**Background**

Clinics and pharmacies draw up and inject medicines with a sterile, single-use hypodermic needle on a Luer hub. We need the 19 gauge, 50 mm size for our range, at 50 million a year. Users push or screw it onto any standard syringe, pierce a vial stopper or skin, and discard it.

**Goals**

- Water flow of at least 3 ml/s at 1 bar.
- Peak force through a vial stopper of at most 5 N, with no core cut out.
- Dead space of at most 0.08 ml on a nominal syringe cone.
- Seating on a slip syringe with at most 35 N.
- Liquid and air visible in the hub; cream colour code to ISO 6009.
- Mass of at most 0.4 g.
- Factory cost of at most EUR 0.015, before packing and sterilising.

**Constraints**

- Shaft 1.03 to 1.10 mm outside (ISO 9626); free length 50 mm, +1.5/-2.5.
- Shaft holds in the hub against a 69 N pull (ISO 7864).
- Luer socket to ISO 80369-7: 6% taper, 4.198 to 4.298 mm at 0.75 mm from the mouth, at least 7.5 mm deep.
- Luer lock lugs: 7.73 to 7.83 mm across, root at most 6.73 mm, 2.7 to 3.5 mm wide, at most 1.2 mm thick, bearing face 25°. The collar has a two-start right-hand thread of 5 mm lead. The lock bears 35 N and 0.15 N m.
- No leak at 3.3 bar for 30 s.
- A separately developed protective cap, 4.9 mm across inside its mouth, must grip and turn the hub.
- Contact with water, ethanol and medicines at 5 to 50 °C; ethylene oxide sterilising at up to 50 °C, no autoclave.
- We are a medical disposables firm with clean-room moulding, extrusion, grinding, printing, assembly and packing. Our suppliers include toolmakers, turners, stampers, tube mills, rubber moulders, platers and makers of medical resins and oils.

# The design

**What the needle has to survive**

Four loads size it:

- a 69 N pull on the shaft
- up to 5 N of push on the point
- 3.3 bar inside
- 35 N on the lock

At 50 million a year and EUR 0.015 each, every extra piece or operation counts.

**1. A steel tube bonded into a plastic hub**

The shaft must be thin and stiff, while the hub must be see-through and slightly elastic. I split the needle there: a stainless steel 304 cannula, a medical polypropylene (PP) hub and one dose of epoxy.

- A turned metal hub with a crimped tube would hold, but it is opaque and needs machining per piece.
- Moulding the hub round the tube saves the resin. PP does not stick to steel, though, so on a plain tube shrinkage alone must hold. Over 5.5 mm of tube (19 mm²) at friction 0.3, that takes 69 / (0.3 × 19) = 12 MPa of lasting grip, and PP creeps.

Bonding wins. The resin covers 7.0 mm of tube, or π × 1.1 × 7.0 = 24 mm², so the shear on the steel is 69 / 24 = 2.9 MPa.

**2. The wall of the tube is set by flow**

I take the outside at 1.1 mm, ordered at 1.07 to 1.10, with a 0.15 mm wall and a 0.8 mm bore. With a loss factor of about 4.0 for friction and ends, 1 bar drives water at √(2 × 100 000 / (1000 × 4.0)) = 7.1 m/s. Through 0.50 mm² that is 3.6 ml/s. A 0.2 mm wall leaves a 0.7 mm bore and about 2.6 ml/s, which fails.

The tube must also not buckle. Its second moment is 0.052 mm⁴, so with a free end it buckles at π² × 193 000 × 0.052 / (4 × 50²) = 9.9 N, twice the allowed piercing force. I specify hard-drawn tube, about three times as strong as annealed, because side loads are its real danger.

**3. A point that slits and does not punch**

A single bevel ends in a rounded piece of the tube's rim. I grind three flats:

- a main bevel at 11°, over a 5 mm point
- two side facets, tilted 18° and rolled 35°, which run back about 2.5 mm and meet at a sharp tip

All three are open to a grinding wheel, so tubes can be ground in rows. The heel's inner edge would cut a core from a stopper, so it is blasted back to a blunt land of 0.04 mm. Silicone oil on the shaft lowers the drag.

**4. The cone must wedge before it bottoms**

The socket's 6% taper starts from 4.3 mm at the mouth, whose edge has a 0.2 mm chamfer. A nominal cone touches about 5.7 mm in and seats at 6.1 mm. Those last 0.4 mm are an interference of 0.4 × 0.06 = 0.024 mm on the diameter, taken mostly by the barrel. This hoop tension is the seal and the grip. The ceiling starts at 8.3 mm, so the cone never reaches it. The barrel wall is about 0.7 to 0.8 mm.

For a lock syringe, the flange is a disc of 6.6 mm, 1.05 mm thick, with two lugs that reach 7.78 mm across. Their flanks run parallel, 2.9 mm apart. Run out into an oval, the lugs would be about 4 mm wide at 7 mm diameter, over the 3.5 mm allowed. A 25° bevel round the flange's upper edge bears on the thread. At 17.5 N a lug, the root shear is at most 17.5 / (2.9 × 1.05) = 6 MPa.

**5. Little room for stranded medicine**

Carrying the socket's width up to the tube would give about 0.087 ml of dead space, over the limit. I narrow it to a 2.4 mm chamber, then to a 0.85 mm throat. The hub then holds about 38 mm³ above the cone and the tube 27 mm³: 0.065 ml.

The throat is slightly wider than the bore, so a tube standing 0.025 mm off centre still leaves 0.80 mm clear. The tube stands on the shoulder round the throat. With its outer edge broken by 0.05 mm it bears on 0.22 mm², so 5 N gives 23 MPa even with no help from the resin.

**6. Getting resin in and air out**

The glue well is 3.1 mm deep and 1.40 to 1.45 mm wide, with a cup at its mouth to guide the tube and take the dose. Below it is a guide bore of 1.15 mm, 1.4 mm long.

A guide that grips the tube would centre it better, but would shut the air in beneath the resin. With 0.05 mm of play, 0.015 to 0.115 over the tolerances, the slit lets air out past the seat and up the tube. The resin wicks in and should stop at the seat.

The price is tilt: 0.05 / 1.4 is 2°, and about 3° at the loosest fit, where the top of the well stops the tube, so a tool must hold the tube upright during the cure.

**7. A bond that does not trust the plastic**

PP bonds poorly. The well is plasma-treated and has six ring grooves, 0.035 mm deep, into which the resin keys. I estimate that the grooves alone hold about 90 N, still to be tested. They widen the bore by 5%, which PP strips off a pin.

At the lowest groove the round nose has 2.9 mm² of section and alone would see 69 / 2.9 = 24 MPa. The ribs about double that section. A 1.5 mm bead of resin eases the tube's bend where it leaves the nose. Measured from the bead, 48.5 mm stays free, within the length tolerance.

**8. Four ribs for the cap**

The cap needs something 4.9 mm across to grip, and flanks by which to turn it. A solid neck of that width up to the ribs' height has no flanks, and adds about 49 mm³: 0.04 g a needle and 2 tonnes of PP a year. Four ribs, 0.6 mm thick at the top, are meant to do both jobs.

**Making 50 million**

- **Hub:** injection-moulded in multi-cavity tools, parted at the base.
  - Neck, nose and the ribs' outer edges have 1° of draft, the well 0.5°.
  - A sleeve lifts off neck, ribs and nose first, so that the nose can swell as the well pin strips out.
  - Two shallow rings in the chamber keep the hub on the core while the cavity lifts.
  - Plasma treatment follows.
- **Cannula:** cut from hard-drawn tube to 55.5 mm, ground, blasted at the heel and bonded end, washed and passivated. No oil touches it before bonding.
- **Adhesive:** about 5.7 mm³ of one-part, heat-cured epoxy, metered under a split PTFE forming cap that shapes the bead and holds the tube upright.
- **Bought in:** tube, cream-tinted PP, epoxy and silicone oil.

**Putting it together**

1. Stand the hub on a jig pin, within a day of plasma treatment.
2. Slide in the clean, dry cannula, blunt end first, until it stands on the shoulder.
3. Close the forming cap and meter the resin slowly, so that air leaves ahead of it.
4. Cure in the oven and open the cap.
5. Dip the shaft in silicone oil, point first, while air blows through it. This also proves the bore open.

**Check against the brief**

- **Shaft:** met, 1.07 to 1.10 mm, within 1.03 to 1.10 mm.
- **Free length:** met, 50 mm from the nose and 48.5 mm from the bead, within 47.5 to 51.5 mm.
- **Flow:** 3.6 ml/s worked; to be tested.
- **Piercing and coring:** about 3.5 N estimated; both to be tested.
- **69 N pull:** to be tested. It depends on fresh plasma treatment and full grooves.
- **Socket:** depth met, with the taper running about 8 mm deep against at least 7.5 mm. The tolerance of 4.205 to 4.295 mm at 0.75 mm lies within 4.198 to 4.298 mm, but that hubs keep to it isn't shown. The oven shrinks PP further, so this narrow band needs core pins tuned to hubs gauged after the cure.
- **Lug root, thickness and bearing angle:** met, 6.6 and 1.05 mm against at most 6.73 and 1.2 mm, and 25° as asked.
- **Lug span:** 7.78 mm as drawn, mid-band; whether moulding holds ±0.05 mm is to be tested.
- **Lug width:** met, 2.9 mm between the flanks and about 3.25 mm at the foot of the root's rounding, within 2.7 to 3.5 mm. At 0.35 mm this rounding leaves a sharper corner than an oval would, which the lock test must cover. The narrowest collars must be tried.
- **Lock at 35 N and 0.15 N m:** 6 MPa shear under the pull; both to be tested.
- **3.3 bar:** to be tested.
- **Seating:** about 27 N estimated; to be tested.
- **Dead space:** met, 0.065 ml against at most 0.08 ml, and about 0.075 ml with the tightest socket, where the cone stops 0.8 mm sooner.
- **Cap:** ribs 4.9 mm across at their foot and 4.95 mm over their corners, so a round 4.9 mm mouth is gripped by 0.05 mm at most. Moulding spread can use that up: the ribs' span and the cap's mouth must be toleranced together before tools are cut, then grip and turning tested with the cap.
- **Visibility and colour:** the PP is tinted a translucent cream, since its natural off-white would miss the cream code. The tint may dim the view of liquid and air a little; shade to be tested against ISO 6009, and the view with liquid and bubbles in a tinted hub.
- **Mass:** met, 0.35 g against at most 0.4 g.
- **Media and temperature:** PP and 304 suit them. A hairline of cured epoxy may meet the liquid at the seat; contact and sterilising are to be tested.
- **Cost:** not costed, so EUR 0.015 isn't shown. A one-piece moulded hub, one tube section and row grinding serve it, but materials and every operation must be priced per needle before release.

The tube remains weak sideways. A 5 N knock at the point gives 5 × 48.5 / 0.094 = 2600 MPa at the bead, so it bends. The shaft size and length leave no cure in the tube, since even a solid rod would see about 1900 MPa. This stays open: the buyer must be asked what side load the needle has to bear, and whether size or length may change for it.

design.py (build123d, millimetres) builds the pieces and their assembly, and ends with product, the parts list, where each made piece names the folder of its shop programs. Its other words: bodies: what moves as one, the first standing still; joins: how the copies of a body hold; order: each copy with the way it comes from, and how far; stands: false if it is held, hung or bolted down; in_place: wound, tied or threaded where it sits; yearly: how many are made in a year; spec: the ratings, loads, sizes and flows of such a product; tolerances: datums, sizes and fits that matter, by piece.

FILE: design.py
"""Single-use hypodermic needle, 19G x 50, with a Luer lock hub."""
from math import acos, cos, degrees, radians, sin, tan

from build123d import *


# Cannula: 19G thin wall, ISO 9626
TUBE_D = 1.1
TUBE_WALL = 0.15
FREE_LENGTH = 50
POINT_LENGTH = 5
BEVEL_ANGLE = 11
FACET_TILT = 18
FACET_ROLL = 35
HEEL_LAND = 0.04  # the heel's inner edge is dulled, so that it cuts no core from a stopper
HEEL_W = 0.7
BUTT_BREAK = 0.05

# Hub, outside
HUB_LENGTH = 17
BARREL_D = 5.6
BARREL_TOP_D = 5.4
SHOULDER_Z = 9.2
NECK_D = 3.8
NECK_Z = 11.4
NOSE_Z = 11.8
NECK_ROUND = 0.6
NOSE_D = 2.3
RIB_COUNT = 4
RIB_SPAN = 4.9
RIB_T = 0.6
RIB_Z = 15
RIB_ROUND = 0.4
EDGE_ROUND = 0.2
DRAFT = 1
HUB_TURN = 33  # of the ribs against the bevel

# Flange with two lugs: Luer female lock, ISO 80369-7
FLANGE_D = 6.6
FLANGE_T = 1.05
LUG_SPAN = 7.78
LUG_W = 2.9
LUG_BLEND = 0.35  # at the crest and the root of each flank
LUG_FLANK = 25  # of the bearing face, a bevel round the flange's upper edge
FLANK_W = 0.25

# Socket: Luer female, ISO 80369-7
LUER_D = 4.3
LUER_TAPER = 0.06
LUER_DEPTH = 8.3
LUER_LEAD = 0.2
CEILING_RISE = 0.2
INSIDE_ROUND = 0.3

# Hub, from the socket up to the nose
CHAMBER_D = 2.4
CHAMBER_Z = 10.4
CHAMBER_END_D = 1.3
RING_COUNT = 2  # grooves in the chamber, which keep the hub on the mould's core
RING_Z = 9.1
RING_PITCH = 0.6
RING_W = 0.4
RING_DEPTH = 0.05
THROAT_D = 0.85
THROAT_LENGTH = 0.3
SEAT_Z = 11.5  # the shoulder on which the cannula stands
GUIDE_D = 1.15  # a slip fit: centres the tube, and lets the well's air out ahead of the resin
GUIDE_LENGTH = 1.4
FUNNEL_LENGTH = 0.4
WELL_D = 1.4
WELL_DRAFT = 0.5
KEY_COUNT = 6  # grooves into which the resin keys
KEY_PITCH = 0.5
KEY_W = 0.25
KEY_DEPTH = 0.035  # 5% on the diameter, the most that PP strips
GROOVE_FLOOR = 0.1
GROOVE_ROUND = 0.1
CUP_D = 1.8  # leads the tube in and takes the dose
CUP_DEPTH = 0.6

# Adhesive
BEAD_H = 1.5
BEAD_SWELL = 4  # radius of the bead's flank

TUBE_R = TUBE_D / 2
BORE_D = TUBE_D - 2 * TUBE_WALL
TIP_Z = HUB_LENGTH + FREE_LENGTH
TUBE_LENGTH = TIP_Z - SEAT_Z
THROAT_Z = SEAT_Z - THROAT_LENGTH
FUNNEL_Z = SEAT_Z + GUIDE_LENGTH
WELL_Z = FUNNEL_Z + FUNNEL_LENGTH
CUP_Z = HUB_LENGTH - CUP_DEPTH
SLOPE = tan(radians(DRAFT))


def vertices_at(sketch, points):
    return [sketch.vertices().sort_by_distance(point)[0] for point in points]


def point_facets():
    """The lancet's three ground planes, facing outward: the main bevel, then the side facets."""
    bevel, tilt = radians(BEVEL_ANGLE), radians(FACET_TILT)
    heel, tip = (TUBE_LENGTH - POINT_LENGTH, 0, TUBE_R), (TUBE_LENGTH, 0, -TUBE_R)
    sides = [Plane(tip, z_dir=(sin(tilt), cos(tilt) * sin(roll), cos(tilt) * cos(roll)))
             for roll in (radians(FACET_ROLL), -radians(FACET_ROLL))]
    return [Plane(heel, z_dir=(sin(bevel), 0, cos(bevel))), *sides]


def grooves(radius, start_z, count, pitch, width, depth):
    """A row of ring grooves with sloping flanks as (r, z), in a wall of the given radius(z)."""
    section = [(0, -width / 2), (depth, -GROOVE_FLOOR / 2), (depth, GROOVE_FLOOR / 2), (0, width / 2)]
    middles = [start_z + (i + 0.5) * pitch for i in range(count)]
    return [(radius(z + dz) + dr, z + dz) for z in middles for dr, dz in section]


def chamber_r(z):
    return CHAMBER_D / 2 - SLOPE * (z - LUER_DEPTH - CEILING_RISE)


def well_r(z):
    return WELL_D / 2 + tan(radians(WELL_DRAFT)) * (z - WELL_Z)


def make_cannula():
    """Drawn tube along X from its blunt end, bevel up."""
    heel_x = TUBE_LENGTH - POINT_LENGTH + (TUBE_WALL - HEEL_LAND) / tan(radians(BEVEL_ANGLE))
    with BuildPart() as cannula:
        with BuildSketch(Plane.YZ):
            Circle(TUBE_R)
            Circle(BORE_D / 2, mode=Mode.SUBTRACT)
        extrude(amount=TUBE_LENGTH)
        chamfer(cannula.faces().sort_by(Axis.X)[0].outer_wire().edges(), BUTT_BREAK)
        for facet in point_facets():
            split(bisect_by=facet, keep=Keep.BOTTOM)
        # The dulled heel
        with BuildSketch(), Locations((heel_x, 0)):
            Ellipse(POINT_LENGTH / 3, HEEL_W / 2, align=(Align.MIN, Align.CENTER))
        extrude(amount=TUBE_R, mode=Mode.SUBTRACT)
    return cannula.part


def make_passage():
    """The room inside the hub: socket, chamber, throat, guide bore, funnel, keyed glue well and cup."""
    ceiling = [((LUER_D - LUER_TAPER * LUER_DEPTH) / 2, LUER_DEPTH), (CHAMBER_D / 2, LUER_DEPTH + CEILING_RISE)]
    rings = grooves(chamber_r, RING_Z, RING_COUNT, RING_PITCH, RING_W, RING_DEPTH)
    chamber_top = (chamber_r(CHAMBER_Z), CHAMBER_Z)
    keys = grooves(well_r, WELL_Z, KEY_COUNT, KEY_PITCH, KEY_W, KEY_DEPTH)
    with BuildPart() as passage:
        with BuildSketch(Plane.XZ) as section:
            Polygon((0, 0), (LUER_D / 2 + LUER_LEAD, 0), ((LUER_D - LUER_TAPER * LUER_LEAD) / 2, LUER_LEAD),
                    *ceiling, *rings, chamber_top, (CHAMBER_END_D / 2, THROAT_Z), (THROAT_D / 2, THROAT_Z),
                    (THROAT_D / 2, SEAT_Z), (GUIDE_D / 2, SEAT_Z), (GUIDE_D / 2, FUNNEL_Z), (WELL_D / 2, WELL_Z),
                    *keys, (well_r(CUP_Z), CUP_Z), (CUP_D / 2, HUB_LENGTH), (0, HUB_LENGTH), align=None)
            fillet(vertices_at(section, [*ceiling, chamber_top]), INSIDE_ROUND)
            fillet(vertices_at(section, rings + keys), GROOVE_ROUND)
        revolve(axis=Axis.Z)
    return passage.part


def make_hub():
    """Moulded hub, standing on its mouth, lugs along Y."""
    neck_top_r = NECK_D / 2 - SLOPE * (NECK_Z - SHOULDER_Z)
    nose_root_r = NOSE_D / 2 + SLOPE * (HUB_LENGTH - NOSE_Z)
    rib_top_r = RIB_SPAN / 2 - SLOPE * (RIB_Z - SHOULDER_Z)
    crest_angle = degrees(acos(LUG_W / LUG_SPAN))
    root_angle = degrees(acos(LUG_W / FLANGE_D))
    with BuildPart() as hub:
        # Flange: a disc with two lugs, whose flanks run parallel
        with BuildSketch() as flange:
            with BuildLine():
                side = CenterArc((0, 0), FLANGE_D / 2, -root_angle, 2 * root_angle)
                crest = CenterArc((0, 0), LUG_SPAN / 2, crest_angle, 180 - 2 * crest_angle)
                Line(side @ 1, crest @ 0)
                mirror(about=Plane.YZ)
                mirror(about=Plane.XZ)
            make_face()
            fillet(flange.vertices(), LUG_BLEND)
        extrude(amount=FLANGE_T)
        top = hub.faces().sort_by(Axis.Z)[-1]
        chamfer(top.edges(), FLANK_W, angle=LUG_FLANK, reference=top)
        # Barrel, neck and nose
        with BuildSketch(Plane.XZ) as body:
            barrel = [(BARREL_D / 2, FLANGE_T), (BARREL_TOP_D / 2, SHOULDER_Z), (NECK_D / 2, SHOULDER_Z)]
            neck = [(neck_top_r, NECK_Z), (nose_root_r, NOSE_Z)]
            Polygon((0, 0), (FLANGE_D / 2 - FLANK_W, 0), (FLANGE_D / 2 - FLANK_W, FLANGE_T), *barrel, *neck,
                    (NOSE_D / 2, HUB_LENGTH), (0, HUB_LENGTH), align=None)
            fillet(vertices_at(body, barrel), EDGE_ROUND)
            fillet(vertices_at(body, neck), NECK_ROUND)
        revolve(axis=Axis.Z)
        # Ribs, by which a cap grips and turns the hub
        with BuildPart(mode=Mode.PRIVATE) as rib:
            with BuildSketch(Plane.XY.offset(SHOULDER_Z)):
                Rectangle(RIB_SPAN, RIB_T + SLOPE * (RIB_Z - SHOULDER_Z))
            with BuildSketch(Plane.XY.offset(RIB_Z)):
                Rectangle(2 * rib_top_r, RIB_T)
            loft(ruled=True)
            fillet(rib.edges().filter_by(Axis.Y).group_by(Axis.Z)[-1], RIB_ROUND)
        with PolarLocations(0, RIB_COUNT // 2, angular_range=180):
            add(rib.part)
        add(make_passage(), mode=Mode.SUBTRACT)
    return hub.part


def make_adhesive():
    """Cured epoxy in the hub's coordinates: the film in the guide, the fill of the well and the bead on the nose."""
    foot, top = (NOSE_D / 2, HUB_LENGTH), (TUBE_R, HUB_LENGTH + BEAD_H)
    with BuildPart() as adhesive:
        add(make_passage())
        split(bisect_by=Plane.XY.offset(SEAT_Z))
        with BuildSketch(Plane.XZ):
            with BuildLine():
                Polyline(top, (0, HUB_LENGTH + BEAD_H), (0, HUB_LENGTH), foot)
                RadiusArc(top, foot, BEAD_SWELL)
            make_face()
        revolve(axis=Axis.Z)
        with Locations((0, 0, TIP_Z)):
            Hole(TUBE_R, TUBE_LENGTH)
    return adhesive.part


if __name__ == "__main__":
    hub, cannula, adhesive = make_hub(), make_cannula(), make_adhesive()
    upright = Plane((0, 0, SEAT_Z), x_dir=(0, 0, 1), z_dir=(0, -1, 0))
    assembly = Compound(children=[
        Location((0, 0, 0), (0, 0, HUB_TURN)) * hub,  # Hub-1
        Location(upright) * cannula,  # Cannula-1
        Location((0, 0, 0)) * adhesive,  # Adhesive-1
    ])

# In use; the syringe and the stopper are no pieces of the product.
TOUCH, SEATED = 5.7, 6.1  # depth of the syringe's cone in the socket
SNUG, LOCKED = 180, 210  # turn of the hub in a lock collar of lead 5
STAB = 15  # depth of the point in a stopper
TEST_BAR = 3.3
GRIP = [BARREL_TOP_D / 2, 0, SHOULDER_Z - 1]

product = {
    "name": "Single-use hypodermic needle 19G x 50 with Luer hub",
    "yearly": 50_000_000,
    "stands": False,  # held on a syringe in use
    # Sold with a cap, in a sterile blister; both are left off
    "pieces": {
        "Hub": {"folder": "hub", "material": "PP medical", "finish": "#f2e3b8 translucent plastic"},
        # Hard-drawn 304, about three times as strong as the annealed grade
        "Cannula": {"folder": "cannula", "material": "stainless steel 304", "finish": "stainless steel"},
        # A one-part, heat-cured medical epoxy
        "Adhesive": {"folder": "adhesive", "material": "cast epoxy", "finish": "clear"},
    },
    "bodies": {"needle": ["Hub-1", "Cannula-1", "Adhesive-1"]},
    "joins": [["Adhesive-1", "Hub-1", "glue"], ["Adhesive-1", "Cannula-1", "glue"]],
    # The 1 um film of oil goes on the bonded needle, so it is no step of the loose cannula
    "order": [
        {"put": ["Hub-1"], "note": "on a pin of the curing jig, within a day of its plasma treatment"},
        {"put": ["Cannula-1"], "from": [0, 0, 1], "travel": 10,
         "note": "clean and dry, slid in blunt end first until it stands on the seat"},
        {"put": ["Adhesive-1"], "in_place": "poured",
         "note": "close the forming cap, fill through its port, cure and open the cap; "
                 "only then dip the needle, point first and blown through, in medical silicone oil"},
    ],
    "tolerances": {
        "Hub": {"datums": [[0, FLANGE_D / 2 - EDGE_ROUND, 0]],
                "features": [
                    # The semi-rigid Luer socket: within 4.198 to 4.298 at 0.75 from the mouth, ISO 80369-7
                    {"at": [(LUER_D - LUER_TAPER * TOUCH) / 2, 0, TOUCH], "size": [-0.05, 0.04]},
                    # The guide always has play, 0.015 to 0.115: a slit that passes air, and holds the resin at the seat
                    {"at": [GUIDE_D / 2, 0, SEAT_Z + GUIDE_LENGTH / 2], "size": [-0.035, 0.035]}]},
        "Cannula": {"datums": [[0, 0, TUBE_R - TUBE_WALL / 2], [FREE_LENGTH / 2, 0, TUBE_R]],
                    # Within 1.03 to 1.10, ISO 9626
                    "features": [{"at": [FREE_LENGTH / 2, 0, TUBE_R], "size": [-0.03, 0]}]},
    },
    "spec": {
        "size": [None, None, TIP_Z],
        "grams": 0.35,
        "mates": [["Hub-1", "luer female"], ["Hub-1", "luer female lock"]],
        "wetted": ["Hub-1", "Cannula-1"],
        "meets": ["water", "ethanol"],
        "range_c": [5, 50],
        "use": "held, indoor",
        "bar": TEST_BAR,
        "flows": [{"of": "water", "bar": TEST_BAR, "in": [0, 0, 1], "out": [0, 0, TIP_Z - POINT_LENGTH], "bore": 0.75}],
        "loads": [
            {"on": "Cannula-1", "newtons": 69, "way": [0, 0, 1], "at": [0, 0, TIP_Z - POINT_LENGTH]},  # bond, ISO 7864
            {"in": "Hub-1", "bar": TEST_BAR},
        ],
        # A syringe has either a slip tip or a lock collar: one pair of the Luer acts applies.
        "acts": [
            {"act": "luer slip", "mate": "luer male", "from": 0, "to": SEATED, "grip": "Hub-1", "at": GRIP,
             "by": ["wedging of the syringe's cone in the socket"],
             "curve": [[0, 0], [TOUCH, 0.2], [SEATED, 27]], "source": "worked"},
            {"act": "luer lock", "mate": "luer male lock", "from": 0, "to": LOCKED, "grip": "Hub-1", "at": GRIP,
             "by": ["lugs on the collar's thread", "wedging of the syringe's cone in the socket"],
             "curve": [[0, 2], [SNUG, 5], [LOCKED, 100]], "source": "worked"},
            {"act": "pierce a stopper", "mate": "rubber stopper", "from": 0, "to": STAB, "grip": "Hub-1", "at": GRIP,
             "by": ["cutting of the rubber by the point", "drag of the rubber on the oiled tube"],
             "curve": [[0, 0], [2, 2.5], [POINT_LENGTH, 3.5], [8, 1.2], [STAB, 1.2]], "source": "scaled from 22G"},
            {"act": "withdraw from the stopper", "mate": "rubber stopper", "from": STAB, "to": 0, "grip": "Hub-1",
             "at": GRIP, "by": ["drag of the rubber on the oiled tube"],
             "curve": [[STAB, 1.5], [POINT_LENGTH, 1.2], [0, 0]], "source": "scaled from 22G"},
            {"act": "luer lock off", "mate": "luer male lock", "from": LOCKED, "to": 0, "grip": "Hub-1", "at": GRIP,
             "by": ["breakaway of the syringe's cone", "lugs on the collar's thread"],
             "curve": [[LOCKED, 60], [SNUG, 5], [0, 2]], "source": "worked"},
            {"act": "luer slip off", "mate": "luer male", "from": SEATED, "to": 0, "grip": "Hub-1", "at": GRIP,
             "by": ["breakaway of the syringe's cone"],
             "curve": [[SEATED, 20], [TOUCH, 0.2], [0, 0]], "source": "worked"},
        ],
    },
}
